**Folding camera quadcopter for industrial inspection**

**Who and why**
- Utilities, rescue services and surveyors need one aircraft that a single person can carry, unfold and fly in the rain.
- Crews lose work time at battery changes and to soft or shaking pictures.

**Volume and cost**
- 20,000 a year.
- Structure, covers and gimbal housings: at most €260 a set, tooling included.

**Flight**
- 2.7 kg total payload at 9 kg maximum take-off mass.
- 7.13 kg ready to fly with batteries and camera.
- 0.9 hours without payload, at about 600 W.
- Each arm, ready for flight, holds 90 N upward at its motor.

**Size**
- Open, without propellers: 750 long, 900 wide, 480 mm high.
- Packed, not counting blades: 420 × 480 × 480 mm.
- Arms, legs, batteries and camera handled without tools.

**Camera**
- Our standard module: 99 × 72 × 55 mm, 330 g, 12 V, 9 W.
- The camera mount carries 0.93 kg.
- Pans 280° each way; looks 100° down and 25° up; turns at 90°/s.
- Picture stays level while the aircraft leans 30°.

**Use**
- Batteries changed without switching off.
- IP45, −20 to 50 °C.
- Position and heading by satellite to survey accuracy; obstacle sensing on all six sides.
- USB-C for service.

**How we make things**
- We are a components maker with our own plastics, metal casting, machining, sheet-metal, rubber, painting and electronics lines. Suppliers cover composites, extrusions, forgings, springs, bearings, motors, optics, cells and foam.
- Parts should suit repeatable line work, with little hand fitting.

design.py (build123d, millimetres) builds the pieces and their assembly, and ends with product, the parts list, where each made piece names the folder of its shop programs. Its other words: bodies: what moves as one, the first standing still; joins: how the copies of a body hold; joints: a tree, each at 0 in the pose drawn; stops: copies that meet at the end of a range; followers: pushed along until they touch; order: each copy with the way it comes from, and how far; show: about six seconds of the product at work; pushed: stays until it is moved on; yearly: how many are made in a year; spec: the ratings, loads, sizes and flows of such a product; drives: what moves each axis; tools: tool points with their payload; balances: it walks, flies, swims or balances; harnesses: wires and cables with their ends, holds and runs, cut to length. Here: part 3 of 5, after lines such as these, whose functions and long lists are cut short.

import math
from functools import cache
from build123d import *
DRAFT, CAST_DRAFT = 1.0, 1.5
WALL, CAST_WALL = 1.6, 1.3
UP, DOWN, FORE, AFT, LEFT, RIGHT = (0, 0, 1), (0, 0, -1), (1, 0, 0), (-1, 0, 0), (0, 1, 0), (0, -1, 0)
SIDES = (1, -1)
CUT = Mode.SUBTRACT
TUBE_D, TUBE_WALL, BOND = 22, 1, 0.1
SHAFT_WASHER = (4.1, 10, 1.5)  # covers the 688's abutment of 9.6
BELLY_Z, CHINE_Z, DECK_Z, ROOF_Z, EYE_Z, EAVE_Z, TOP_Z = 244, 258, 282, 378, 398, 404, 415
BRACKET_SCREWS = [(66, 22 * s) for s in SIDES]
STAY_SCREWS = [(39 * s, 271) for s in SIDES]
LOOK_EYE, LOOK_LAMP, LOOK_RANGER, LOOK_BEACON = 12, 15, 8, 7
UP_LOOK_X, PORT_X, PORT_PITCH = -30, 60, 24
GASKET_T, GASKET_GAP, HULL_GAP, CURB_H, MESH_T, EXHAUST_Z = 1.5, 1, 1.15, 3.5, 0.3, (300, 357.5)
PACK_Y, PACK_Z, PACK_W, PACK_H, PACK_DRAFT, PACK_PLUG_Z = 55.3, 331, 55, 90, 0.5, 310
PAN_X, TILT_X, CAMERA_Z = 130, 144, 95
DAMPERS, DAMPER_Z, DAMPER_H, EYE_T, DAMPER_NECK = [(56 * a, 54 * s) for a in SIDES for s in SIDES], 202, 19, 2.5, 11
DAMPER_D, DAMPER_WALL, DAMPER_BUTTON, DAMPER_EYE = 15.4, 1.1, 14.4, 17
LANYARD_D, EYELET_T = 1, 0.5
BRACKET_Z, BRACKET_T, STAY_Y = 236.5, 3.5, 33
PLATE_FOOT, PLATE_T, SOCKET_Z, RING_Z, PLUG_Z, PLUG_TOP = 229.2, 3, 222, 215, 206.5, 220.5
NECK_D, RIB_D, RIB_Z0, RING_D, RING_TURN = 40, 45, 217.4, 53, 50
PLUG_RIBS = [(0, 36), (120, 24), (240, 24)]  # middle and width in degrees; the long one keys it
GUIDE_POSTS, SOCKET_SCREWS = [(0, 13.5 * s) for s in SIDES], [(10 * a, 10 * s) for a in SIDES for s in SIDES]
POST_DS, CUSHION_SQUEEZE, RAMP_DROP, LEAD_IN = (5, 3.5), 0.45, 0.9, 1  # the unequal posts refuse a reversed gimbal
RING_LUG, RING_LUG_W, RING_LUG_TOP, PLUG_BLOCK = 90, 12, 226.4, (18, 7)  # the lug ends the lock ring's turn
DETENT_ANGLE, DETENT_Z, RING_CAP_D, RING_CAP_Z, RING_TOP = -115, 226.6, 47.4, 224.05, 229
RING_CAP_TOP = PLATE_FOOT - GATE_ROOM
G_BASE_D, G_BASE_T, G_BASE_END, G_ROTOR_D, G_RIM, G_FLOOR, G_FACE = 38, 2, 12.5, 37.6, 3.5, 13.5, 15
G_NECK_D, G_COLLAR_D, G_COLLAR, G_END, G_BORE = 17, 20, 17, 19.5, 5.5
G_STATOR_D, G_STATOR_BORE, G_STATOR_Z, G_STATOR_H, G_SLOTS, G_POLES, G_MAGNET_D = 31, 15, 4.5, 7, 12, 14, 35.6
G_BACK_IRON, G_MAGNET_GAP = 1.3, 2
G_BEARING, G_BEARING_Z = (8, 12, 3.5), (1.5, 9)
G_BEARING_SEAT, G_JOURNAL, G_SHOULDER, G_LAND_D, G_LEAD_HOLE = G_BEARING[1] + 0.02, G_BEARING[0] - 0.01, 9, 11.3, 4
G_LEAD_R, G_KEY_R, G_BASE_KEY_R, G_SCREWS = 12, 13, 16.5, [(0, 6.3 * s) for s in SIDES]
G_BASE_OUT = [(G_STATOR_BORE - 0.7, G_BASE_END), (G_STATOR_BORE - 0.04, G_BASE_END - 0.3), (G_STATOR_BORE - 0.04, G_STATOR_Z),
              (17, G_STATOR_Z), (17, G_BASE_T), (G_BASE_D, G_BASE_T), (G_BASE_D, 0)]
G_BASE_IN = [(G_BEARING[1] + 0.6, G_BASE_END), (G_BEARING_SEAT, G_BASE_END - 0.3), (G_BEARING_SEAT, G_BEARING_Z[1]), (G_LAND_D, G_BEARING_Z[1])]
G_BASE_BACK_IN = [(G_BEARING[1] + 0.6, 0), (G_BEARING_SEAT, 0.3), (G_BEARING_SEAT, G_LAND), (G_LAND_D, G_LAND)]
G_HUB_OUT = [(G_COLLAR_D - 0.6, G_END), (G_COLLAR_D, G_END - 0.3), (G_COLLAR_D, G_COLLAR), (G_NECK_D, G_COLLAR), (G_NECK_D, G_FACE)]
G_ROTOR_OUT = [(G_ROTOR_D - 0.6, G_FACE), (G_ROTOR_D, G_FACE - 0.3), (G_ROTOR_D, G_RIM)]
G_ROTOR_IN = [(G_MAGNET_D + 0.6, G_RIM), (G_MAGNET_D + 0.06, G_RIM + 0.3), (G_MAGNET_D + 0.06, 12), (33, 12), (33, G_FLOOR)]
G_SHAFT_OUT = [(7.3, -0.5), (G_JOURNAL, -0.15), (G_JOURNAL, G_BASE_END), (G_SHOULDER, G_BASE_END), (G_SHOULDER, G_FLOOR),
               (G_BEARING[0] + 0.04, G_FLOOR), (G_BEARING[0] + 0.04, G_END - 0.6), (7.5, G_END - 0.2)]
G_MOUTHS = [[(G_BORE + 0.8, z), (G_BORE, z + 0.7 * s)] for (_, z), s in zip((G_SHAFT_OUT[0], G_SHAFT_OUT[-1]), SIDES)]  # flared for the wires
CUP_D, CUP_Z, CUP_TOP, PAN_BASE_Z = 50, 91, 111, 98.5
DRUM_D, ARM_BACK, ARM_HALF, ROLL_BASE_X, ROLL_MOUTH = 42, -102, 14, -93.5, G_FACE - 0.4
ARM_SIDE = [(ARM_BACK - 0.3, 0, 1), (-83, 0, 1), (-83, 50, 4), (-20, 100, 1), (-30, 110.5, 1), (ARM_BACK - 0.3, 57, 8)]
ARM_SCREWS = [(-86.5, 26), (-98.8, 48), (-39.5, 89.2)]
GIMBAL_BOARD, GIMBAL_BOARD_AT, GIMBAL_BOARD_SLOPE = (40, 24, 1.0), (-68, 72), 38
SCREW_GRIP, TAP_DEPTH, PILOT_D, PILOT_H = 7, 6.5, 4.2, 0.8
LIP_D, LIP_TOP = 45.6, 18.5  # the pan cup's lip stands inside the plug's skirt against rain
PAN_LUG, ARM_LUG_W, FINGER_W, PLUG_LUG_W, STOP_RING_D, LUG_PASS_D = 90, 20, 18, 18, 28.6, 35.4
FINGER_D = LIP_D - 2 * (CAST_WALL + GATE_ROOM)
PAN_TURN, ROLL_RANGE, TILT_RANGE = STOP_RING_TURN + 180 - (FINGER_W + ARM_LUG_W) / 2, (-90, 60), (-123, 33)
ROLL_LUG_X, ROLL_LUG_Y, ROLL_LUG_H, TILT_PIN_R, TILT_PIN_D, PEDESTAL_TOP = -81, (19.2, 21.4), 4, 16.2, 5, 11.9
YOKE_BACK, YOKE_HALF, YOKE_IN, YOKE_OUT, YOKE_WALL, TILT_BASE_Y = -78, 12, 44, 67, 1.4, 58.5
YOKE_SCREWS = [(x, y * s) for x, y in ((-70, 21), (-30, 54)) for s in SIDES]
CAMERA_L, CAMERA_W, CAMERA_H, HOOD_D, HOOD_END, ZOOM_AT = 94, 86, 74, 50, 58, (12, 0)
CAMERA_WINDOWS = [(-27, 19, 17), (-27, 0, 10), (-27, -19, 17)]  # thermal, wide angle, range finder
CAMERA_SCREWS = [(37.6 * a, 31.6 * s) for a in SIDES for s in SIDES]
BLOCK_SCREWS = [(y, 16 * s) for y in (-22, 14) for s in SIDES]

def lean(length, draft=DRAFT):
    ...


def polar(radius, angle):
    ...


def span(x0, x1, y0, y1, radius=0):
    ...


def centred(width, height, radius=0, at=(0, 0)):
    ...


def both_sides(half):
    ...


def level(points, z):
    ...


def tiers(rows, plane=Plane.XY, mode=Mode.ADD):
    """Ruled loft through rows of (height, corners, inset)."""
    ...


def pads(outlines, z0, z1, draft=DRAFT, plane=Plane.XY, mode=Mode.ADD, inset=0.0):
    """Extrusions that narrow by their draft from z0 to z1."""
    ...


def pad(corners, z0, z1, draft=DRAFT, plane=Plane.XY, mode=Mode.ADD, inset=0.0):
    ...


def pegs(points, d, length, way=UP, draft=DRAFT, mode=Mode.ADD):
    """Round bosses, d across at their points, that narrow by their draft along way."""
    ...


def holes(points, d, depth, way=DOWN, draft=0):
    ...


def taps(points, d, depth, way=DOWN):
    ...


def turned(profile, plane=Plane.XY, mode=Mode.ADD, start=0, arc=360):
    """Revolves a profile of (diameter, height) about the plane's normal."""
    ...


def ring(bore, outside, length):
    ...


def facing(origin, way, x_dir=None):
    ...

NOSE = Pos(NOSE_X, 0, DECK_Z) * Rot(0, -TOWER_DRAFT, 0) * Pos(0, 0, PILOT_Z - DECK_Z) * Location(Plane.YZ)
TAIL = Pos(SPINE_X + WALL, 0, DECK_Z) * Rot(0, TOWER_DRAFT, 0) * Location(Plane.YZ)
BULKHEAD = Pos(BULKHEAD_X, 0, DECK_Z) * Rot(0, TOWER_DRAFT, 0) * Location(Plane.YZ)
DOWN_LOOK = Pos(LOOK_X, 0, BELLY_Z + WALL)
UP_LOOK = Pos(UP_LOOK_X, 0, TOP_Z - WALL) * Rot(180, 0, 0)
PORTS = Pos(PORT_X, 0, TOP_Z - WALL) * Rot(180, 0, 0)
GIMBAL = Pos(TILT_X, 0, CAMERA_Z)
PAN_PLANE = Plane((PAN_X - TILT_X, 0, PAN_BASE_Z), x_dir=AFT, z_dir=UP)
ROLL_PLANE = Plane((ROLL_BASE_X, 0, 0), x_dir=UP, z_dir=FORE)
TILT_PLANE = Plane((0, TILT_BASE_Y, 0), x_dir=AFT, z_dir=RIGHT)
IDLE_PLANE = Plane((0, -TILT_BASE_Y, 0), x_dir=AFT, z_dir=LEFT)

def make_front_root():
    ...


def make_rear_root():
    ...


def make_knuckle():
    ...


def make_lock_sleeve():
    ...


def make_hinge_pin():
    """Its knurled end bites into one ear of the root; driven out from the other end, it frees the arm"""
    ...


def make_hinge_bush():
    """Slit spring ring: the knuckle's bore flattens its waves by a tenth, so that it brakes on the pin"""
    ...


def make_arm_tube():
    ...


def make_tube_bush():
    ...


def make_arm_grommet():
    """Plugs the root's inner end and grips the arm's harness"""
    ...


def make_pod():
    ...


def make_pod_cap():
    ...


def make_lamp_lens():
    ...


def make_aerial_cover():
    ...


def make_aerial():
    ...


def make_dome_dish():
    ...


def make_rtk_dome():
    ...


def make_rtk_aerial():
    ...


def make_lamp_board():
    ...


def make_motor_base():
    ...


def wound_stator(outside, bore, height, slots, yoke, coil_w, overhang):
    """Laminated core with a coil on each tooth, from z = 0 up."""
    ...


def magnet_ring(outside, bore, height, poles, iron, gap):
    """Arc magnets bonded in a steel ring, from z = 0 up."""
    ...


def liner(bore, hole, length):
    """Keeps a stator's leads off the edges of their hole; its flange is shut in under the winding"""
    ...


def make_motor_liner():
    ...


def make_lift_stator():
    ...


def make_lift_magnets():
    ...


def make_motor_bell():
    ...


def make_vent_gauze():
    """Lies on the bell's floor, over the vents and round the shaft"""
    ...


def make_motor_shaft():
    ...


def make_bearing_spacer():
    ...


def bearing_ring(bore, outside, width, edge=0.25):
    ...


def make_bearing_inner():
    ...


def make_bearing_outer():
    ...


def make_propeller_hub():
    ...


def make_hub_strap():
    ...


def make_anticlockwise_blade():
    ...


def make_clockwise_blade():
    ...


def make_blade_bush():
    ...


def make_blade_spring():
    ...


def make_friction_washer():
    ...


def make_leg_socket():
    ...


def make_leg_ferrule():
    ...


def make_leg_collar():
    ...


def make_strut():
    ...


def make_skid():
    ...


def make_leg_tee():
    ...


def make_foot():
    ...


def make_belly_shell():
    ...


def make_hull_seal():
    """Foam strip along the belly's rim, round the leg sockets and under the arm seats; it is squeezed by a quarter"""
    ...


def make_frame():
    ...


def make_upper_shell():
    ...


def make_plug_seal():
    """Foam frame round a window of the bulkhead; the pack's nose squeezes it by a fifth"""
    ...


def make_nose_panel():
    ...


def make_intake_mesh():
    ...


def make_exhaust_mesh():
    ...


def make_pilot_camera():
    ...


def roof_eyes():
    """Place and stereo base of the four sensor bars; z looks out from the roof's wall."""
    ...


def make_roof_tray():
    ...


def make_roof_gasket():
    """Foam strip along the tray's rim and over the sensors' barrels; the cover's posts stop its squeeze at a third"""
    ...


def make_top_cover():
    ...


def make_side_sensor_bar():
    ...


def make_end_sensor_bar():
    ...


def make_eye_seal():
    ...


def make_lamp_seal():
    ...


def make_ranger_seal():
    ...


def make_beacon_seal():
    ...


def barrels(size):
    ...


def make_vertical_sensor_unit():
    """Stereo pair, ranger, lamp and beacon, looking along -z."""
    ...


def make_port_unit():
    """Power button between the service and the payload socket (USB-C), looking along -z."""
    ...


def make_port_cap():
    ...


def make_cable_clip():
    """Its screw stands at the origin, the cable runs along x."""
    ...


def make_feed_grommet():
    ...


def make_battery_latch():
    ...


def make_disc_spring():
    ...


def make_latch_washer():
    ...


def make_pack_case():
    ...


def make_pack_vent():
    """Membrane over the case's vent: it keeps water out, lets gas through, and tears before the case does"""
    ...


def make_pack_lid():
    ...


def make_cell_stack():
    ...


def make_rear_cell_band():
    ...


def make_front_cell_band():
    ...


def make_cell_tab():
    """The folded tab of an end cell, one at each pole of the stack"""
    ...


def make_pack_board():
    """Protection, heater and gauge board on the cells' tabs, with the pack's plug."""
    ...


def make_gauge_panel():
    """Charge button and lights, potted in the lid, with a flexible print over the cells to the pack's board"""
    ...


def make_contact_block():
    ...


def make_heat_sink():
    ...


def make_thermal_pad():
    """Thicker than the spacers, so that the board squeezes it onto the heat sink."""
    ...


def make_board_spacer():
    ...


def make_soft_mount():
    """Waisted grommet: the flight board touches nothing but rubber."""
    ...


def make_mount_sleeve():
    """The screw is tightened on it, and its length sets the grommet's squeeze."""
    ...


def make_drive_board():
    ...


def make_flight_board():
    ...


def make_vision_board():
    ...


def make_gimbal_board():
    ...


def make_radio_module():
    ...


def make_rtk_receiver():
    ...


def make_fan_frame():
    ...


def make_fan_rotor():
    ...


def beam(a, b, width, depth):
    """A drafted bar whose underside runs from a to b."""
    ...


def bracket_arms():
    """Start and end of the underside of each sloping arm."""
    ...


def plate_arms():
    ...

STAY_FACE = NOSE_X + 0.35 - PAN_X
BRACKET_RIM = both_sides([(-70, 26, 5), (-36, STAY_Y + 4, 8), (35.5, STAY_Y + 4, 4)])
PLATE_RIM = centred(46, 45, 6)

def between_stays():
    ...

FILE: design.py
def bracket_moulding():
    top, eye = BRACKET_Z + BRACKET_T, DAMPER_Z + DAMPER_H
    feet = [(x - PAN_X, y) for x, y in BRACKET_SCREWS]
    stay = [(STAY_FACE + 9, top - 1, 0), (34, top - 1, 0), (34, top + 1, 0), (STAY_FACE + 3, 270, 0), (STAY_FACE, 270, 0), (STAY_FACE, 265, 0), (STAY_FACE + 9, 257, 0)]
    with BuildPart() as bracket:
        pad(BRACKET_RIM, BRACKET_Z, top, 2)
        pad(both_sides([(-58, 21, 3), (-35, STAY_Y - 3, 4), (29.5, STAY_Y - 3, 2)]), top, BRACKET_Z, 2, mode=CUT)
        for a, b in bracket_arms():
            beam(a, b, 4.4, 6)
        pegs(level(DAMPERS, eye), DAMPER_EYE, EYE_T, draft=2)
        holes(level(DAMPERS, eye + EYE_T), DAMPER_BUTTON + 0.4, 8, UP, -2)
        holes(level(DAMPERS, eye + EYE_T), DAMPER_NECK + 0.1, EYE_T, draft=DRAFT)
        pegs(level(feet, top), 8, BELLY_Z - top)
        holes(level(feet, BELLY_Z), 3.6, 8, draft=DRAFT)
        for s, (y, z) in zip(SIDES, STAY_SCREWS):
            pad(stay, -s * (STAY_Y - 1.7), -s * (STAY_Y + 1.5), DRAFT, Plane.XZ)
            pad(span(STAY_FACE, STAY_FACE + 3, z - 5, z + 4.5), -s * (STAY_Y - 1.7), -y - 4.5 * s, 0, Plane.XZ)
        add(between_stays(), mode=CUT)
    return bracket.part


def make_gimbal_bracket():
    with BuildPart() as bracket:
        add(bracket_moulding())
        holes([(STAY_FACE, y, z) for y, z in STAY_SCREWS], 3.4, 3, FORE)
    return bracket.part


def damper_ball(wall=0.0):
    """The damper's neck and ball, or the core in them."""
    r, foot, head = DAMPER_NECK / 2 - wall, -EYE_T - 2.5, DAMPER_H + EYE_T
    with BuildPart() as ball:
        with BuildSketch(Plane.XZ):
            with BuildLine():
                Polyline((r, 2.5), (r, foot), (0, foot), (0, head), (r, head), (r, DAMPER_H - 2.5))
                ThreePointArc((r, DAMPER_H - 2.5), (DAMPER_D / 2 - wall, DAMPER_H / 2), (r, 2.5))
            make_face()
        revolve(axis=Axis.Z)
    return ball.part


def make_damper():
    """Thin-walled ball of 40 Shore A with a button at each end and a tail to pull it through by; four carry the gimbal at 14 Hz."""
    head = DAMPER_H + EYE_T
    with BuildPart() as damper:
        add(damper_ball())
        for z0, z1 in ((0, 1.5), (DAMPER_H, DAMPER_H - 1.5), (-EYE_T, -EYE_T - 2.5)):
            turned([(0, z0), (DAMPER_BUTTON, z0), (DAMPER_BUTTON - 1.6, z1), (0, z1)])
        turned([(0, head), (DAMPER_BUTTON, head), (DAMPER_BUTTON, head + 0.8), (3.6, head + 3), (3, head + 12.5), (0, head + 12.5)])
        add(damper_ball(DAMPER_WALL), mode=CUT)
    return damper.part


def make_lanyard():
    """Slack wire rope from a screw of the socket to one of the frame: it catches the gimbal if the dampers tear"""
    ends = Vector(*SOCKET_SCREWS[3], PLATE_FOOT + PLATE_T), Vector(BRACKET_SCREWS[1][0] - PAN_X, BRACKET_SCREWS[1][1], BRACKET_Z)
    barrels = [end + Vector(-4 * s, 0, s) for end, s in zip(ends, SIDES)]
    with BuildPart() as lanyard:
        with BuildLine():
            rope = Spline(barrels[0] - Vector(4, 0, 0), (-36, -17, PLATE_FOOT - 8), barrels[1] + Vector(4, 0, 0), tangents=(AFT, AFT), tangent_scalars=(2.5, 1))
        with BuildSketch(Plane(rope @ 0, z_dir=AFT)):
            Circle(LANYARD_D / 2)
        sweep()
        for end, barrel, s in zip(ends, barrels, SIDES):
            pad(centred(8, 6, 2.5, (end.X - s, end.Y)), end.Z, end.Z + s * EYELET_T, 0)
            pegs([barrel], 1.8, 4.5, (-s, 0, 0), 0)
            holes([end], 3.2, EYELET_T, (0, 0, s))
    return lanyard.part


def make_damper_plate():
    top, eye = PLATE_FOOT + PLATE_T, DAMPER_Z - EYE_T
    with BuildPart() as plate:
        pad(PLATE_RIM, PLATE_FOOT, top, 2)
        for (a, b), (x, y) in zip(plate_arms(), DAMPERS):
            beam(a, b, 4.4, 7)
            beam((x * 0.82, y * 0.82, eye), (x, y, eye), 7, EYE_T)
        pegs(level(DAMPERS, eye), DAMPER_EYE, EYE_T, draft=2)
        holes(level(DAMPERS, DAMPER_Z), DAMPER_NECK + 0.1, EYE_T, draft=DRAFT)
        pad(centred(18.4, 8.4, 1), top, PLATE_FOOT, mode=CUT)
        holes(level(SOCKET_SCREWS, top), 2.9, PLATE_T, draft=DRAFT)
    return plate.part


def coupling_socket_casting():
    with BuildPart() as socket:
        turned([(0, SOCKET_Z), (RIB_D, SOCKET_Z), (RIB_D - 0.2, SOCKET_Z + 2), (NECK_D + 0.1, SOCKET_Z + 2), (NECK_D - 0.2, PLATE_FOOT),
                (NECK_D - 5, PLATE_FOOT), (NECK_D - 5.6, SOCKET_Z + 2), (0, SOCKET_Z + 2)])
        pegs(level(SOCKET_SCREWS, SOCKET_Z + 2), 7.4, PLATE_FOOT - SOCKET_Z - 2, draft=2)
        pad(centred(18.3, 8.3, 1), SOCKET_Z + 2, SOCKET_Z, 3, mode=CUT)
        for post, d in zip(GUIDE_POSTS, POST_DS):
            holes([(*post, SOCKET_Z + 2)], d + 0.15, 2, draft=3)
        turned([(NECK_D - 1, SOCKET_Z + 2), (RIB_D - 0.4, SOCKET_Z + 2), (RIB_D - 0.6, RING_LUG_TOP), (NECK_D - 1, RING_LUG_TOP)], start=RING_LUG, arc=RING_LUG_W)
        for angle in (DETENT_ANGLE, DETENT_ANGLE + RING_TURN):  # vees for the detent
            vee = [(NECK_D / 2 - 0.61, 0, 0), (NECK_D / 2 + 0.39, 1, 0), (NECK_D / 2 + 0.39, -1, 0)]
            pad(vee, DETENT_Z - 1.5, PLATE_FOOT, 0, Plane(Rot(0, 0, angle)), CUT)
    return socket.part


def make_coupling_socket():
    with BuildPart() as socket:
        add(coupling_socket_casting())
        holes(level(SOCKET_SCREWS, PLATE_FOOT), 2.5, 8)
    return socket.part


def ring_gaps():
    """Start and width in degrees of the gaps that let the plug's ribs in, with the ring locked."""
    return [(middle - RING_TURN - width / 2 - 0.5, width + 6) for middle, width in PLUG_RIBS]


def ledge_ramps():
    """Each ledge begins with a ramp that draws its rib up against the cushion"""
    wedge = [(-0.5, RIB_Z0 - RAMP_DROP, 0), (2.8, RIB_Z0, 0), (-0.5, RIB_Z0, 0)]
    with BuildPart() as ramps:
        for start, width in ring_gaps():
            pad(wedge, NECK_D / 2 - 1, RIB_D / 2 + 1, 0, Plane(Rot(0, 0, start + width) * Location(Plane.YZ)))
        pegs([(0, 0, RING_Z)], RIB_D + 0.3, 4, draft=0, mode=Mode.INTERSECT)
    return ramps.part


def lock_ring_moulding():
    bore = NECK_D + 0.4
    with BuildPart() as lock:
        turned([(bore, RING_Z + LEAD_IN), (bore + 2 * LEAD_IN, RING_Z), (RING_D, RING_Z), (RING_D - 0.6, RING_TOP), (RING_CAP_D + 0.2, RING_TOP),
                (RING_CAP_D, RING_CAP_Z), (RIB_D + 0.7, RING_CAP_Z), (RIB_D + 0.4, RIB_Z0), (bore + 0.1, RIB_Z0)])
        pad(span(RING_D / 2 - 2.2, RING_D / 2 + 1.6, -5, 5, 1), RING_Z, RING_TOP, plane=Plane(Rot(0, 0, DETENT_ANGLE)))  # thumb boss
        for start, width in ring_gaps():
            turned([(NECK_D, RING_Z), (RIB_D + 0.3 + 2 * LEAD_IN, RING_Z), (RIB_D + 0.3, RING_Z + LEAD_IN), (RIB_D + 0.4, RIB_Z0), (NECK_D, RIB_Z0)],
                   mode=CUT, start=start, arc=width)
        add(ledge_ramps(), mode=CUT)
    return lock.part


def make_ring_cap():
    """Welded into the lock ring; it rides on the socket's flange"""
    with BuildPart() as cap:
        turned([(NECK_D + 0.25, RING_CAP_Z), (RING_CAP_D, RING_CAP_Z), (RING_CAP_D + 0.18, RING_CAP_TOP), (NECK_D, RING_CAP_TOP)],
               start=DETENT_ANGLE + 5, arc=350)
        turned([(NECK_D - 1, RING_CAP_Z), (RING_D, RING_CAP_Z), (RING_D, RING_LUG_TOP + 0.3), (NECK_D - 1, RING_LUG_TOP + 0.3)],
               mode=CUT, start=RING_LUG - RING_TURN, arc=RING_TURN + RING_LUG_W)
    return cap.part


def make_lock_ring():
    with BuildPart() as lock:
        add(lock_ring_moulding())
        holes([(*polar(NECK_D / 2, DETENT_ANGLE), DETENT_Z)], 3, 10, (*polar(1, DETENT_ANGLE), 0))
    return lock.part


def make_ball_plunger_body():
    with BuildPart() as plunger:
        turned([(0, -7), (2.5, -7), (3, -6.75), (3, -0.25), (2.5, 0), (1.5, 0), (1.6, -0.1), (1.6, -4.3), (0, -4.3)])
        pad(centred(4, 0.4), -7, -6.5, 0, mode=CUT)
    return plunger.part


def make_ball_plunger_ball():
    with BuildPart() as ball:
        with Locations((0, 0, -0.35)):
            Sphere(0.75)
    return ball.part


def make_cushion():
    """Lip of 40 Shore A: it seals the contacts and presses the plug's ribs onto the ring's ledge with 70 N"""
    high = SOCKET_Z - PLUG_TOP + CUSHION_SQUEEZE
    with BuildPart() as lip:
        turned([(NECK_D - 3.5, 0), (NECK_D - 1.9, 0), (NECK_D - 0.4, high), (NECK_D - 5, high)])
    return lip.part


HUB_TOP = CAMERA_Z + PAN_BASE_Z + G_END
PLUG_WEB = HUB_TOP + 3


def plug_room():
    with BuildPart() as room:
        turned([(0, PLUG_Z), (CUP_D - 3, PLUG_Z), (CUP_D - 3.6, HUB_TOP), (G_COLLAR_D + 3.6, HUB_TOP), (G_COLLAR_D + 3.3, HUB_TOP - 2),
                (G_COLLAR_D + 0.3, HUB_TOP - 2), (G_COLLAR_D + 0.1, HUB_TOP), (0, HUB_TOP)])
    return room.part


def plug_ribs():
    """Their upper edge and both ends are chamfered, so that they find the lock ring's gaps"""
    with BuildPart() as ribs:
        for middle, width in PLUG_RIBS:
            turned([(NECK_D - 2, RIB_Z0), (RIB_D, RIB_Z0), (RIB_D - 0.15, PLUG_TOP - LEAD_IN), (RIB_D - 2 * LEAD_IN, PLUG_TOP), (NECK_D - 2, PLUG_TOP)],
                   start=middle - width / 2, arc=width)
            for s in SIDES:
                pad([(s, PLUG_TOP - 2.3, 0), (s, PLUG_TOP + 1, 0), (-2.3 * s, PLUG_TOP + 1, 0)], NECK_D / 2 - 2, RIB_D / 2 + 1, 0,
                    Plane(Rot(0, 0, middle + s * width / 2) * Location(Plane.YZ)), CUT)
    return ribs.part


def make_gimbal_plug():
    shoulder, tip = RING_Z - 0.3, SOCKET_Z + 3
    with BuildPart() as plug:
        turned([(0, PLUG_Z), (CUP_D, PLUG_Z), (CUP_D - 0.5, shoulder), (NECK_D, shoulder), (NECK_D - 0.3, PLUG_TOP - 0.6), (NECK_D - 1.5, PLUG_TOP),
                (NECK_D - 5, PLUG_TOP), (NECK_D - 5.5, PLUG_WEB), (0, PLUG_WEB)])
        add(plug_room(), mode=CUT)
        add(plug_ribs())
        add(rib_windows(), mode=CUT)
        turned([(STOP_RING_D + 0.6, HUB_TOP), (LUG_PASS_D - 0.4, HUB_TOP), (LUG_PASS_D - 0.7, HUB_TOP - 4), (STOP_RING_D + 0.9, HUB_TOP - 4)],
               start=PAN_LUG - PLUG_LUG_W / 2, arc=PLUG_LUG_W)
        for post, d in zip(GUIDE_POSTS, POST_DS):
            turned([(0, PLUG_WEB), (d, PLUG_WEB), (d - 0.4, tip - LEAD_IN), (d - 1.8, tip), (0, tip)], Plane((*post, 0)))
        pad(centred(*PLUG_BLOCK, 1), HUB_TOP, PLUG_WEB, -CAST_DRAFT, mode=CUT, inset=-BOND / 2)
        holes(level(G_SCREWS, PLUG_WEB), 2.6, 3, draft=2)
    return plug.part


def make_stop_ring():
    """Lies on the pan rotor, round the plug's pilot"""
    foot, top = HUB_TOP - G_END + G_FACE, HUB_TOP - 0.2
    with BuildPart() as stop:
        turned([(G_COLLAR_D + 3.7, foot), (STOP_RING_D, foot), (STOP_RING_D - 0.2, top), (G_COLLAR_D + 3.8, top)])
        turned([(STOP_RING_D - 1, foot), (FINGER_D, foot), (FINGER_D - 0.2, top), (STOP_RING_D - 1, top)], start=PAN_LUG + 180 - FINGER_W / 2, arc=FINGER_W)
    return stop.part


def rib_windows():
    """The die reaches the underside of each rib through the shoulder"""
    with BuildPart() as windows:
        for middle, width in PLUG_RIBS:
            turned([(NECK_D - 0.7, HUB_TOP - 1), (RIB_D + 0.5, HUB_TOP - 1), (RIB_D, RIB_Z0), (NECK_D - 0.2, RIB_Z0)], start=middle - width / 2, arc=width)
    return windows.part


def make_plug_contacts():
    """Stands on the pan rotor with its lead down the shaft; the plug's window goes over it and is potted"""
    with BuildPart() as contacts:
        pad(centred(*PLUG_BLOCK, 1), HUB_TOP, SOCKET_Z - 0.5, 0)
    return contacts.part


def make_socket_contacts():
    with BuildPart() as contacts:
        pad(centred(18, 8, 1), SOCKET_Z, PLATE_FOOT + PLATE_T + 5, 0)
        pad(centred(21, 11, 1), SOCKET_Z + 2, PLATE_FOOT, 0)
        pegs([(2 * k, 1.6 * SIDES[k % 2], SOCKET_Z) for k in range(-3, 4)], 1.2, 0.5, DOWN, 0)
    return contacts.part


# ---------------------------------------------------------------- gimbal motors

def make_gimbal_motor_base():
    with BuildPart() as base:
        turned([*G_BASE_OUT, *G_BASE_BACK_IN, *G_BASE_IN[::-1]])
        holes([(G_LEAD_R, 0, 0)], G_LEAD_HOLE, G_BASE_T, UP)
        holes([(-G_BASE_KEY_R, 0, 0)], 2, G_BASE_T, UP)
    return base.part


def make_gimbal_rotor():
    with BuildPart() as rotor:
        turned([*G_HUB_OUT, *G_ROTOR_OUT, *G_ROTOR_IN, (G_BEARING[0] + 0.6, G_FLOOR), (G_BEARING[0], G_FLOOR + 0.3), (G_BEARING[0], G_END)])
        holes(level(G_SCREWS, G_END), 2, G_END - G_FLOOR)
        holes([(G_KEY_R, 0, G_FACE)], 2, G_FACE - G_FLOOR)
    return rotor.part


def make_hollow_shaft():
    with BuildPart() as shaft:
        turned([*G_MOUTHS[0][::-1], *G_SHAFT_OUT, *G_MOUTHS[1]])
    return shaft.part


TRUNNION_OUT = [(7.4, G_BEARING_Z[1] - 0.5), (G_JOURNAL, G_BEARING_Z[1] - 0.2), (G_JOURNAL, G_BASE_END), (G_SHOULDER, G_BASE_END),
                (G_SHOULDER, G_FACE - 1), (G_COLLAR_D, G_FACE - 1), (G_COLLAR_D, G_FACE)]


def make_trunnion():
    with BuildPart() as trunnion:
        turned([(0, TRUNNION_OUT[0][1]), *TRUNNION_OUT, *G_HUB_OUT[::-1], (0, G_END)])
    return trunnion.part


def make_gimbal_liner():
    return liner(G_LEAD_HOLE - 0.5, G_LEAD_HOLE, G_BASE_T)


def make_gimbal_stator():
    return wound_stator(G_STATOR_D, G_STATOR_BORE, G_STATOR_H, G_SLOTS, 9, 4.2, 1.3)


def make_angle_sensor():
    """Flexible print under the stator with two Hall sensors that read the rotor's magnets."""
    with BuildPart() as sensor:
        turned([(29, 0), (35, 0), (35, 0.4), (29, 0.4)], start=-40, arc=80)
        pads([centred(2, 2, 0, polar(16, s * 270 / G_POLES)) for s in SIDES], 0.4, 1.3, 0)
    return sensor.part


def make_gimbal_magnets():
    return magnet_ring(G_MAGNET_D, G_STATOR_D + 0.6, G_STATOR_H + 1, G_POLES, G_BACK_IRON, G_MAGNET_GAP)


def make_gimbal_bearing_inner():
    return bearing_ring(G_BEARING[0], 10.1, G_BEARING[2], 0.1)


def make_gimbal_bearing_outer():
    return bearing_ring(10.2, G_BEARING[1], G_BEARING[2], 0.1)


def make_gimbal_spacer():
    return ring(G_BEARING[0] + 0.05, G_SHOULDER, G_BEARING_Z[1] - G_BEARING_Z[0] - G_BEARING[2])


def make_shaft_nut():
    with BuildPart() as nut:
        turned([(G_BEARING[0], 0), (10, 0), (10, 1.6), (G_SHOULDER, 2), (G_BEARING[0], 2)], start=90)
        pad(centred(12, 1), 0, 0.7, 0, mode=CUT)
    return nut.part


def make_key_pin():
    """Drawn round, over its ridges"""
    return dowel(2.06, 4)


# ---------------------------------------------------------------- gimbal links, about the camera's centre

def slab(plane, half, z0, z1, draft, mode=Mode.ADD):
    """A plate across a motor's axis that thins by its draft to both sides of the parting."""
    corners, slim = span(-half, half, z0, z1), lean(26, draft)
    tiers([(-26, corners, slim), (0, corners, 0), (26, corners, slim)], Plane(Location(plane) * Location(Plane.XZ)), mode)


def drum(plane, d, back, mouth, wall):
    """A motor's housing, or the room in it."""
    back, mouth = back + wall, mouth + wall
    with BuildPart() as housing:
        turned([(0, back - 0.5), (d - 5 - wall, back - 0.5), (d - 2 * wall, back + 2 - wall / 2), (d - 2 * wall, mouth + 1), (0, mouth + 1)], plane)
        slab(plane, d, back, mouth, DRAFT, Mode.INTERSECT)
    return housing.part


def base_seat(plane, d, skin):
    """Grooved web in which a motor base's flange is bonded, with a notch for its key pin."""
    with BuildPart() as groove:
        turned([(0, -1), (G_BASE_D + BOND, -1), (G_BASE_D + BOND, G_BASE_T + 1), (0, G_BASE_T + 1)], plane)
        slab(plane, d, -lean(G_BASE_D / 2, 0.6), G_BASE_T + lean(G_BASE_D / 2, 0.6), 0.6, Mode.INTERSECT)
    with BuildPart() as seat:
        slab(plane, d / 2 - 0.3, -1.6, G_BASE_T + 1.2, -0.6)
        add(skin, mode=Mode.INTERSECT)
        add(groove.part, mode=CUT)
        turned([(0, -2.5), (30, -2.5), (30, 1), (G_BASE_D - 2, 1), (G_BASE_D - 2, G_RIM - 0.3), (G_BASE_D + 0.4, G_RIM - 0.25), (G_BASE_D + 0.4, 4), (0, 4)], plane, CUT)
        holes([plane.from_local_coords((-G_BASE_KEY_R, 0, 0))], 2.05, 2.5, -plane.z_dir)
    return seat.part

def idler_seat(skin):
    """Pedestal in which the bearing opposite the tilt motor is bonded; the camera's stop pin passes it."""
    near = G_BEARING_Z[1]
    with BuildPart() as seat:
        slab(IDLE_PLANE, 7.6, near - 1.1, PEDESTAL_TOP, -0.6)
        add(skin, mode=Mode.INTERSECT)
        turned([(0, near - 2), (G_LAND_D, near - 2), (G_LAND_D, near), (G_BEARING[1] + BOND, near), (G_BEARING[1] + BOND, G_FACE), (0, G_FACE)], IDLE_PLANE, CUT)
    return seat.part


def neck_seat(plane, key=True):
    """Hole in a wall in which a rotor's neck is bonded, and one for its key pin."""
    turned([(0, G_FACE + 0.05), (G_COLLAR_D, G_FACE + 0.05), (G_COLLAR_D + 1, G_COLLAR - 0.6), (0, G_COLLAR - 0.6)], plane, start=90)
    turned([(0, G_FACE), (G_NECK_D + BOND, G_FACE), (G_NECK_D + BOND, G_COLLAR - 0.05), (G_COLLAR_D + 0.4, G_COLLAR - 0.05),
            (G_COLLAR_D + 0.4, G_END), (0, G_END)], plane, CUT, 90)
    if key:
        holes([plane.from_local_coords((0, G_KEY_R, G_FACE))], 2.05, 3, plane.z_dir)


def parted_bar(corners, half, plane, wall):
    """A bar with broken edges and draft to both sides of its parting."""
    slim, edge, half = lean(half, CAST_DRAFT), 1.6 - wall / 2, half - wall
    tiers([(-half, corners, wall + slim + edge), (edge - half, corners, wall + slim), (0, corners, wall),
           (half - edge, corners, wall + slim), (half, corners, wall + slim + edge)], plane)


def screw_posts(points, plane, half, side):
    """Posts from a half shell's wall to its parting."""
    pegs([plane.from_local_coords((*p, side * (half - 0.6))) for p in points], 6.2, half - 0.6, plane.z_dir * -side, CAST_DRAFT)


def pilots(points, plane, side):
    """Two screw posts of the tapped half end in a spigot that locates the other half"""
    ends = [plane.from_local_coords(p) for p in (points[0], points[-1])]
    if side < 0:
        pegs(ends, PILOT_D, PILOT_H, plane.z_dir, 5)
    else:
        holes(ends, PILOT_D + 0.05, PILOT_H + 0.2, plane.z_dir, 5)


def screw_wells(points, plane, half):
    with BuildPart() as wells:
        pegs([plane.from_local_coords((*p, half)) for p in points], 4.4, half - SCREW_GRIP, -plane.z_dir, CAST_DRAFT)
    return wells.part


@cache
def pan_arm_skin(wall=0.0):
    with BuildPart() as skin:
        parted_bar(ARM_SIDE, ARM_HALF, Plane.XZ, wall)
        if wall == CAST_WALL:
            split(bisect_by=PAN_PLANE, keep=Keep.BOTTOM)
        add(drum(PAN_PLANE, CUP_D, CUP_Z - PAN_BASE_Z, CUP_TOP - PAN_BASE_Z - 2 * wall, wall))
        add(drum(PAN_PLANE, LIP_D, 0, LIP_TOP, wall))
        add(drum(ROLL_PLANE, DRUM_D, ARM_BACK - ROLL_BASE_X, ROLL_MOUTH, wall))
    return skin.part


def pan_lug():
    with BuildPart() as lug:
        turned([(LUG_PASS_D + 0.6, G_FACE + 0.6), (LIP_D - 1, G_FACE + 0.4), (LIP_D - 1, G_END), (LUG_PASS_D + 0.6, G_END)], PAN_PLANE,
               start=PAN_LUG + 180 - ARM_LUG_W / 2, arc=ARM_LUG_W)
        add(pan_arm_skin(), mode=Mode.INTERSECT)
    return lug.part


def pan_arm_half(side):
    """side 1 is the right half."""
    with BuildPart() as arm:
        add(pan_arm_skin())
        add(pan_arm_skin(CAST_WALL), mode=CUT)
        add(base_seat(PAN_PLANE, CUP_D + 20, pan_arm_skin(CAST_WALL / 2)))
        add(base_seat(ROLL_PLANE, DRUM_D, pan_arm_skin(CAST_WALL / 2)))
        split(bisect_by=Plane.XZ, keep=Keep.TOP if side > 0 else Keep.BOTTOM)
        screw_posts(ARM_SCREWS, Plane.XZ, ARM_HALF, side)
        board = Plane(Location(Plane.XZ) * Pos(*GIMBAL_BOARD_AT) * Rot(0, 0, GIMBAL_BOARD_SLOPE))
        pads([centred(14, 1.3, 0, (0, s * 1.18)) for s in SIDES], side * (ARM_HALF - 1), side * (GIMBAL_BOARD[1] / 2 - 0.8), 2, board)
        pilots(ARM_SCREWS, Plane.XZ, side)
        if side < 0:
            add(pan_lug())
            add(roll_slot(), mode=CUT)
    return arm.part


def tapped_half(casting, points, plane):
    with BuildPart() as half:
        add(casting)
        taps([plane.from_local_coords((*p, PILOT_H)) for p in points], 2, TAP_DEPTH + PILOT_H, -plane.z_dir)
    return half.part


def screwed_half(casting, points, plane):
    with BuildPart() as half:
        add(casting)
        holes([plane.from_local_coords(p) for p in points], 2.2, SCREW_GRIP, plane.z_dir)
    return half.part


def pan_arm_cover_casting():
    with BuildPart() as cover:
        add(pan_arm_half(1))
        add(screw_wells(ARM_SCREWS, Plane.XZ, ARM_HALF), mode=CUT)
    return cover.part


def make_pan_arm():
    return tapped_half(pan_arm_half(-1), ARM_SCREWS, Plane.XZ)


def make_pan_arm_cover():
    return screwed_half(pan_arm_cover_casting(), ARM_SCREWS, Plane.XZ)


YOKE_PLAN = both_sides([(YOKE_BACK, 44, 18), (-56, YOKE_OUT + 0.3, 18), (0, YOKE_OUT + 0.3, 3.5), (0, YOKE_IN + 3, 3.5), (-57, YOKE_IN + 3, 4), (-63, 41, 4)])


@cache
def yoke_skin(wall=0.0):
    with BuildPart() as skin:
        parted_bar(YOKE_PLAN, YOKE_HALF, Plane.XY, wall)
        for plane in (TILT_PLANE, IDLE_PLANE):
            add(drum(plane, DRUM_D, TILT_BASE_Y - YOKE_OUT, TILT_BASE_Y - YOKE_IN, wall))
    return skin.part


ROLL_STOP = Plane(Rot(ROLL_RANGE[1], 0, 0) * Pos(0, 0, ROLL_LUG_H))


def roll_slot():
    """The roll drum's rim is cut back for a lug of the yoke, which meets the slot's ends"""
    with BuildPart() as slot:
        pad(span(ROLL_LUG_X - 0.4, YOKE_BACK, -DRUM_D / 2 - 1, DRUM_D / 2 + 1), 0, -DRUM_D, -DRAFT, Plane.XZ)
        split(bisect_by=ROLL_STOP, keep=Keep.BOTTOM)
    return slot.part


def tilt_rib(side):
    """One in each half of the idler's drum; the camera's pin meets it at the end of the tilt"""
    (x, z), r = polar(TILT_PIN_R, TILT_RANGE[side < 0] - 90), TILT_PIN_D / 2
    x0, x1, top = (x - 1.5, x + 1.5, z + r) if side > 0 else (x + r + lean(r), x + r + 3, z + r)
    with BuildPart() as rib:
        pad(span(x0, x1, -YOKE_IN - 3.4, -YOKE_IN - 0.6), top, side * DRUM_D / 2, -DRAFT)
        turned([(0, 0), (DRUM_D - 1, 0), (DRUM_D - 1, G_FACE), (0, G_FACE)], IDLE_PLANE, Mode.INTERSECT)
    return rib.part


def yoke_half(side):
    """side 1 is the upper half."""
    with BuildPart() as yoke:
        add(yoke_skin())
        add(yoke_skin(YOKE_WALL), mode=CUT)
        add(base_seat(TILT_PLANE, DRUM_D, yoke_skin(CAST_WALL / 2)))
        add(idler_seat(yoke_skin(CAST_WALL / 2)))
        neck_seat(ROLL_PLANE)
        split(bisect_by=Plane.XY, keep=Keep.TOP if side > 0 else Keep.BOTTOM)
        screw_posts(YOKE_SCREWS, Plane.XY, YOKE_HALF, side)
        pilots(YOKE_SCREWS, Plane.XY, side)
        add(tilt_rib(side))
        if side > 0:
            pad(span(ROLL_LUG_X, YOKE_BACK + 0.8, *ROLL_LUG_Y, 0.5), 0, ROLL_LUG_H, CAST_DRAFT)
            add(screw_wells(YOKE_SCREWS, Plane.XY, YOKE_HALF), mode=CUT)
    return yoke.part


def make_roll_yoke():
    return tapped_half(yoke_half(-1), YOKE_SCREWS, Plane.XY)


def make_yoke_bush():
    """Bonded into the yoke, it grips the camera's harness"""
    return ring(3.1, 12.6, 6)


def make_shaft_seal():
    """Stuck on the tilt rotor's collar, it shuts the way into the camera round its wires, which are bedded in sealant there"""
    return ring(2.1, G_COLLAR_D - 1, 3)


def make_roll_yoke_cover():
    return screwed_half(yoke_half(1), YOKE_SCREWS, Plane.XY)


CAMERA_PARTING = Plane((0, 0, 0), x_dir=RIGHT, z_dir=AFT)
CAMERA_PLAN = centred(CAMERA_W, CAMERA_H, 7)
CAMERA_REBATED = both_sides([(CAMERA_W / 2, 28.5, 3), (34.5, 28.5, 2), (34.5, CAMERA_H / 2, 3), (-34.5, CAMERA_H / 2, 3), (-34.5, 28.5, 2), (-CAMERA_W / 2, 28.5, 3)])


def camera_cup(plan, end, wall):
    slim, way = lean(end), math.copysign(1, end)
    tiers([(0, plan, wall), (end - way * (1.5 + wall), plan, wall + slim), (end - way * wall, plan, wall + slim + 1.2)], Plane.YZ)


def camera_front_skin(wall=0.0):
    with BuildPart() as skin:
        camera_cup(CAMERA_PLAN, CAMERA_L / 2, wall)
        pegs([(CAMERA_L / 2 - 2, *ZOOM_AT)], HOOD_D - 2 * wall, HOOD_END - CAMERA_L / 2 + 2 - wall, FORE, 2)
        if wall:  # the corners stay solid for the screws
            pads([centred(14, 14, 2.2, (y + math.copysign(4.8, y), z + math.copysign(4.8, z))) for y, z in CAMERA_SCREWS], 0, CAMERA_L / 2, -0.6, Plane.YZ, CUT)
    return skin.part


def tilt_pin():
    """Ends the tilt at two ribs in the yoke"""
    tip = PEDESTAL_TOP + 0.6
    turned([(0, tip - 0.1), (TILT_PIN_D, tip), (TILT_PIN_D, G_FACE + 1), (0, G_FACE + 1)], Plane(Pos(0, 0, -TILT_PIN_R) * Location(IDLE_PLANE)), start=90)


def camera_front_casting():
    face = CAMERA_L / 2 - CAST_WALL
    with BuildPart() as front:
        add(camera_front_skin())
        add(camera_front_skin(CAST_WALL), mode=CUT)
        holes([(HOOD_END - CAST_WALL, *ZOOM_AT)], HOOD_D - 9, 2, FORE, 3)
        for y, z, d in CAMERA_WINDOWS:
            holes([(face, y, z)], d, 2, FORE, 3)
        neck_seat(TILT_PLANE)
        neck_seat(IDLE_PLANE, False)
        tilt_pin()
        split(bisect_by=Plane.YZ)
        pilots(CAMERA_SCREWS, CAMERA_PARTING, -1)
    return front.part


def make_camera_front():
    return tapped_half(camera_front_casting(), CAMERA_SCREWS, CAMERA_PARTING)


def camera_back_skin(wall=0.0):
    with BuildPart() as skin:
        camera_cup(CAMERA_REBATED, -CAMERA_L / 2, wall)
        if not wall:
            pad(CAMERA_PLAN, 0, -SCREW_GRIP, 2, Plane.YZ)
            pads([centred(20, 1.6, 0.6, (-4, 4 * k)) for k in range(-5, 6)], -CAMERA_L / 2, -CAMERA_L / 2 - 1.5, 5, Plane.YZ)  # cooling ribs
    return skin.part


def camera_back_casting():
    face = CAST_WALL - CAMERA_L / 2
    with BuildPart() as back:
        add(camera_back_skin())
        add(camera_back_skin(CAST_WALL), mode=CUT)
        pegs([(face, *p) for p in BLOCK_SCREWS], 7, 1.7, FORE, 3)
        holes([(face + 1.7, *p) for p in BLOCK_SCREWS], 3, 4, AFT, 2)
        neck_seat(TILT_PLANE)
        neck_seat(IDLE_PLANE, False)
        tilt_pin()
        split(bisect_by=Plane.YZ, keep=Keep.BOTTOM)
        pilots(CAMERA_SCREWS, CAMERA_PARTING, 1)
    return back.part


def make_camera_back():
    return screwed_half(camera_back_casting(), CAMERA_SCREWS, CAMERA_PARTING)


BLOCK_BACK, BLOCK_SIDE, GLASS_T = 3 - CAMERA_L / 2, 22, 1


def make_camera_block():
    """Zoom, wide-angle and thermal cameras and the range finder on one chassis"""
    face = CAMERA_L / 2 - CAST_WALL - GLASS_T - 0.5
    with BuildPart() as unit:
        pad(span(-32, BLOCK_SIDE, -26, 26, 3), BLOCK_BACK, 14, 0, Plane.YZ)
        pad(span(-37, 35, -27.5, 27.5, 6), 14, 20, 0, Plane.YZ)
        pegs([(20, *ZOOM_AT)], HOOD_D - 7, HOOD_END - CAST_WALL - GLASS_T - 20.5, FORE, 0)
        holes([(HOOD_END - CAST_WALL - GLASS_T - 0.5, *ZOOM_AT)], HOOD_D - 12, 4, AFT, 50)
        for y, z, d in CAMERA_WINDOWS:
            pegs([(20, y, z)], d - 0.5, face - 20, FORE, 0)
            holes([(face, y, z)], d - 3, 1, AFT, 40)
        holes([(BLOCK_BACK, *p) for p in BLOCK_SCREWS], 2.5, 7, FORE)
        pad(centred(7.4, 3.2), -BLOCK_SIDE, 2.5 - BLOCK_SIDE, 0, Plane.XZ, CUT)
    return unit.part


def pane(d):
    with BuildPart() as glass:
        pegs([(0, 0, 0)], d, GLASS_T, draft=0)
    return glass.part


def make_lens_window():
    return pane(HOOD_D - 5)


def make_thermal_window():
    return pane(CAMERA_WINDOWS[0][2] + 3)


def make_wide_window():
    return pane(CAMERA_WINDOWS[1][2] + 2)


def make_ranger_window():
    return pane(CAMERA_WINDOWS[2][2] + 2)


def behind_window(k):
    return GIMBAL * facing((CAMERA_L / 2 - CAST_WALL, *CAMERA_WINDOWS[k][:2]), AFT)


# ---------------------------------------------------------------- standard parts

def dowel(d, length):
    with BuildPart() as pin:
        pegs([(0, 0, 0)], d, length, draft=0)
        chamfer(pin.edges().filter_by(GeomType.CIRCLE), d / 10)
    return pin.part


def screw(d, length, head, key, point=0.12):
    """head: its profile of (diameter, height) above the bearing face."""
    top = head[-1][1]
    with BuildPart() as part:
        turned([(0, -length), (d * max(1 - 2 * point, 0.2), -length), (d, d * point - length), (d, 0), (head[0][0], 0), *head, (0, top)])
        with BuildSketch(Plane.XY.offset(top)):
            RegularPolygon(key / 2, 6, major_radius=False)
        extrude(amount=-0.55 * top, mode=CUT)
    return part.part


def button_screw(d, length):
    return screw(d, length, [(1.9 * d, 0.08 * d), (1.73 * d, 0.22 * d), (0.9 * d, 0.55 * d)], {2.5: 1.5, 3: 2, 4: 2.5}[d])


def cap_screw(length):
    return screw(2, length, [(3.8, 1.8), (3.5, 2)], 1.5)


def tapping_screw(d, length):
    return screw(d, length, [(1.9 * d, 0.48 * d), (1.25 * d, 0.83 * d)], 0.7 * d, 0.8)


def make_shaft_washer():
    return ring(*SHAFT_WASHER)


def make_screw_m3x6():
    return button_screw(3, 6)


def make_screw_m3x8():
    return button_screw(3, 8)


def make_screw_m3x12():
    return button_screw(3, 12)


def make_screw_m3x16():
    return button_screw(3, 16)


def make_screw_m4x6():
    return button_screw(4, 6)


def make_screw_m2_5x8():
    return button_screw(2.5, 8)


def make_screw_m2_5x14():
    return button_screw(2.5, 14)


def make_screw_m2x8():
    return cap_screw(8)


def make_screw_m2x12():
    return cap_screw(12)


def make_clamp_screw():
    return tapping_screw(2.9, 16)


def make_shell_screw():
    return tapping_screw(2.9, 9.5)


def make_panel_screw():
    return tapping_screw(2.2, 6.5)


# ---------------------------------------------------------------- pins of the sockets

def usb_pins(name, rail="+5V"):
    return [rail, f"{name}_DM", f"{name}_DP", "GND"]


def sensor_pins(name):
    return [net for port in [name, *["SPARE"] * (name == "SERVICE")] for net in usb_pins(port, f"+5V_{port}")]


def gauge_pins(n):
    return [f"PACK{n}_{line}" for line in ("SCL", "SDA", "SEATED")]


def phase_pins(n):
    return [f"{phase}{n}" for phase in "UVW"]


def lamp_pins(n):
    return [f"+12V_ARM{n}", f"LAMP{n}"]


def gimbal_motor_pins(axis):
    return [*(f"{axis}_{phase}" for phase in "UVW"), "+3V3", f"{axis}_SIN", f"{axis}_COS", "GND"]


GIMBAL_AXES = ("PAN", "ROLL", "TILT")
DRIVE_LINK = ["+12V_FLIGHT", "+12V", "+12V", *["GND"] * 3, *(f"THROTTLE{n}" for n in range(1, 5))]
VISION_LINK = [*["+12V_VISION"] * 2, "GND", "GND", "VISION_TX", "VISION_RX", *(net for name in ("RADIO", "VIDEO", "DOWN") for net in usb_pins(name)[1:])]
PAYLOAD_POWER, PAYLOAD_DATA = [*["+12V_PAYLOAD"] * 2, "GND", "GND"], ["CAN_H", "CAN_L", *usb_pins("VIDEO")[1:]]
GIMBAL_FEED = [*["+12V_PAYLOAD"] * 4, *["GND"] * 4, *PAYLOAD_DATA]
RADIO_PINS, DOWN_PINS, FAN_PINS = [*usb_pins("RADIO", "+12V_RADIO"), "STICKS_TX", "STICKS_RX"], usb_pins("DOWN", "+5V_DOWN"), ["+12V_FAN", "GND"]
RECEIVER_PINS = ["+5V_RTK", "RTK_TX", "RTK_RX", "GND"]
CAMERA_PINS = ["+12V_CAMERA", "GND", "CAMERA_IMU", *usb_pins("VIDEO")[1:]]

if __name__ == "__main__":
    frame = make_frame()
    belly_shell = make_belly_shell()
    upper_shell = make_upper_shell()
    nose_panel = make_nose_panel()
    pilot_camera = make_pilot_camera()
    roof_tray = make_roof_tray()
    top_cover = make_top_cover()
    side_sensor_bar = make_side_sensor_bar()
    end_sensor_bar = make_end_sensor_bar()
    vertical_sensor_unit = make_vertical_sensor_unit()
    roof_gasket = make_roof_gasket()
    hull_seal = make_hull_seal()
    plug_seal = make_plug_seal()
    intake_mesh = make_intake_mesh()
    exhaust_mesh = make_exhaust_mesh()
    eye_seal = make_eye_seal()
    lamp_seal = make_lamp_seal()
    ranger_seal = make_ranger_seal()
    beacon_seal = make_beacon_seal()
    port_unit = make_port_unit()
    port_cap = make_port_cap()
    feed_grommet = make_feed_grommet()
    battery_latch = make_battery_latch()
    disc_spring = make_disc_spring()
    latch_washer = make_latch_washer()
    pack_case = make_pack_case()
    pack_lid = make_pack_lid()
    cell_stack = make_cell_stack()
    cell_tab = make_cell_tab()
    rear_cell_band = make_rear_cell_band()
    front_cell_band = make_front_cell_band()
    pack_board = make_pack_board()
    gauge_panel = make_gauge_panel()
    pack_vent = make_pack_vent()
    contact_block = make_contact_block()
    heat_sink = make_heat_sink()
    thermal_pad = make_thermal_pad()
    board_spacer = make_board_spacer()
    drive_board = make_drive_board()
    fan_frame = make_fan_frame()
    fan_rotor = make_fan_rotor()
    soft_mount = make_soft_mount()
    mount_sleeve = make_mount_sleeve()
    flight_board = make_flight_board()
    vision_board = make_vision_board()
    cable_clip = make_cable_clip()
    radio_module = make_radio_module()
    rtk_receiver = make_rtk_receiver()
    front_root = make_front_root()
    rear_root = make_rear_root()
    arm_grommet = make_arm_grommet()
    knuckle = make_knuckle()
    hinge_bush = make_hinge_bush()
    hinge_pin = make_hinge_pin()
    lock_sleeve = make_lock_sleeve()
    arm_tube = make_arm_tube()
    tube_bush = make_tube_bush()
    pod = make_pod()
    pod_cap = make_pod_cap()
    lamp_lens = make_lamp_lens()
    lamp_board = make_lamp_board()
    aerial = make_aerial()
    aerial_cover = make_aerial_cover()
    dome_dish = make_dome_dish()
    rtk_aerial = make_rtk_aerial()
    rtk_dome = make_rtk_dome()
    motor_base = make_motor_base()
    motor_liner = make_motor_liner()
    lift_stator = make_lift_stator()
    bearing_inner = make_bearing_inner()
    bearing_outer = make_bearing_outer()
    bearing_spacer = make_bearing_spacer()
    motor_bell = make_motor_bell()
    vent_gauze = make_vent_gauze()
    lift_magnets = make_lift_magnets()
    motor_shaft = make_motor_shaft()
    shaft_washer = make_shaft_washer()
    screw_m4x6 = make_screw_m4x6()
    propeller_hub = make_propeller_hub()
    hub_strap = make_hub_strap()
    blade_bush = make_blade_bush()
    friction_washer = make_friction_washer()
    blade_spring = make_blade_spring()
    clockwise_blade = make_clockwise_blade()
    anticlockwise_blade = make_anticlockwise_blade()
    leg_socket = make_leg_socket()
    leg_ferrule = make_leg_ferrule()
    leg_collar = make_leg_collar()
    strut = make_strut()
    leg_tee = make_leg_tee()
    skid = make_skid()
    foot = make_foot()
    gimbal_bracket = make_gimbal_bracket()
    damper = make_damper()
    damper_plate = make_damper_plate()
    coupling_socket = make_coupling_socket()
    socket_contacts = make_socket_contacts()
    lock_ring = make_lock_ring()
    ring_cap = make_ring_cap()
    ball_plunger_body = make_ball_plunger_body()
    ball_plunger_ball = make_ball_plunger_ball()
    cushion = make_cushion()
    gimbal_plug = make_gimbal_plug()
    stop_ring = make_stop_ring()
    lanyard = make_lanyard()
    yoke_bush = make_yoke_bush()
    shaft_seal = make_shaft_seal()
    plug_contacts = make_plug_contacts()
    gimbal_motor_base = make_gimbal_motor_base()
    gimbal_liner = make_gimbal_liner()
    gimbal_stator = make_gimbal_stator()
    angle_sensor = make_angle_sensor()
    gimbal_bearing_inner = make_gimbal_bearing_inner()
    gimbal_bearing_outer = make_gimbal_bearing_outer()
    gimbal_spacer = make_gimbal_spacer()
    gimbal_rotor = make_gimbal_rotor()
    gimbal_magnets = make_gimbal_magnets()
    hollow_shaft = make_hollow_shaft()
    shaft_nut = make_shaft_nut()
    key_pin = make_key_pin()
    trunnion = make_trunnion()
    pan_arm = make_pan_arm()
    pan_arm_cover = make_pan_arm_cover()
    gimbal_board = make_gimbal_board()
    roll_yoke = make_roll_yoke()
    roll_yoke_cover = make_roll_yoke_cover()
    camera_back = make_camera_back()
    camera_front = make_camera_front()
    camera_block = make_camera_block()
    thermal_window = make_thermal_window()
    wide_window = make_wide_window()
    ranger_window = make_ranger_window()
    lens_window = make_lens_window()
    screw_m3x6 = make_screw_m3x6()
    screw_m3x8 = make_screw_m3x8()
    screw_m3x12 = make_screw_m3x12()
    screw_m3x16 = make_screw_m3x16()
    screw_m2_5x8 = make_screw_m2_5x8()
    screw_m2_5x14 = make_screw_m2_5x14()
    screw_m2x8 = make_screw_m2x8()
    screw_m2x12 = make_screw_m2x12()
    clamp_screw = make_clamp_screw()
    shell_screw = make_shell_screw()
    panel_screw = make_panel_screw()

    assembly = Compound(children=[
        Location() * frame,  # Frame-1
        Location() * belly_shell,  # Belly shell-1
        Location() * upper_shell,  # Upper shell-1
        NOSE * nose_panel,  # Nose panel-1
        NOSE * pilot_camera,  # Pilot camera-1
        Location() * roof_tray,  # Roof tray-1
        Location() * top_cover,  # Top cover-1
        *[place * side_sensor_bar for place, base in roof_eyes()[:2]],  # Side sensor bar
        *[place * end_sensor_bar for place, base in roof_eyes()[2:]],  # End sensor bar
        *[place * vertical_sensor_unit for place in (DOWN_LOOK, UP_LOOK)],  # Vertical sensor unit
        Pos() * roof_gasket,  # Roof gasket-1
        Pos() * hull_seal,  # Hull seal-1
        *[BULKHEAD * Pos(s * PACK_Y, PACK_PLUG_Z - DECK_Z) * plug_seal for s in SIDES],  # Plug seal
        NOSE * Pos(0, -34, -MESH_T) * intake_mesh,  # Intake mesh-1
        *[TAIL * Pos(0, z - DECK_Z) * exhaust_mesh for z in EXHAUST_Z],  # Exhaust mesh
        *[place * eye_seal for place in [*barrels(LOOK_EYE), PORTS]],  # Eye seal
        *[place * lamp_seal for place in barrels(LOOK_LAMP)],  # Lamp seal
        *[place * ranger_seal for place in barrels(LOOK_RANGER)],  # Ranger seal
        *[place * beacon_seal for place in barrels(LOOK_BEACON)],  # Beacon seal
        PORTS * port_unit,  # Port unit-1
        *[Pos(PORT_X, s * PORT_PITCH, TOP_Z) * port_cap for s in SIDES],  # Port cap
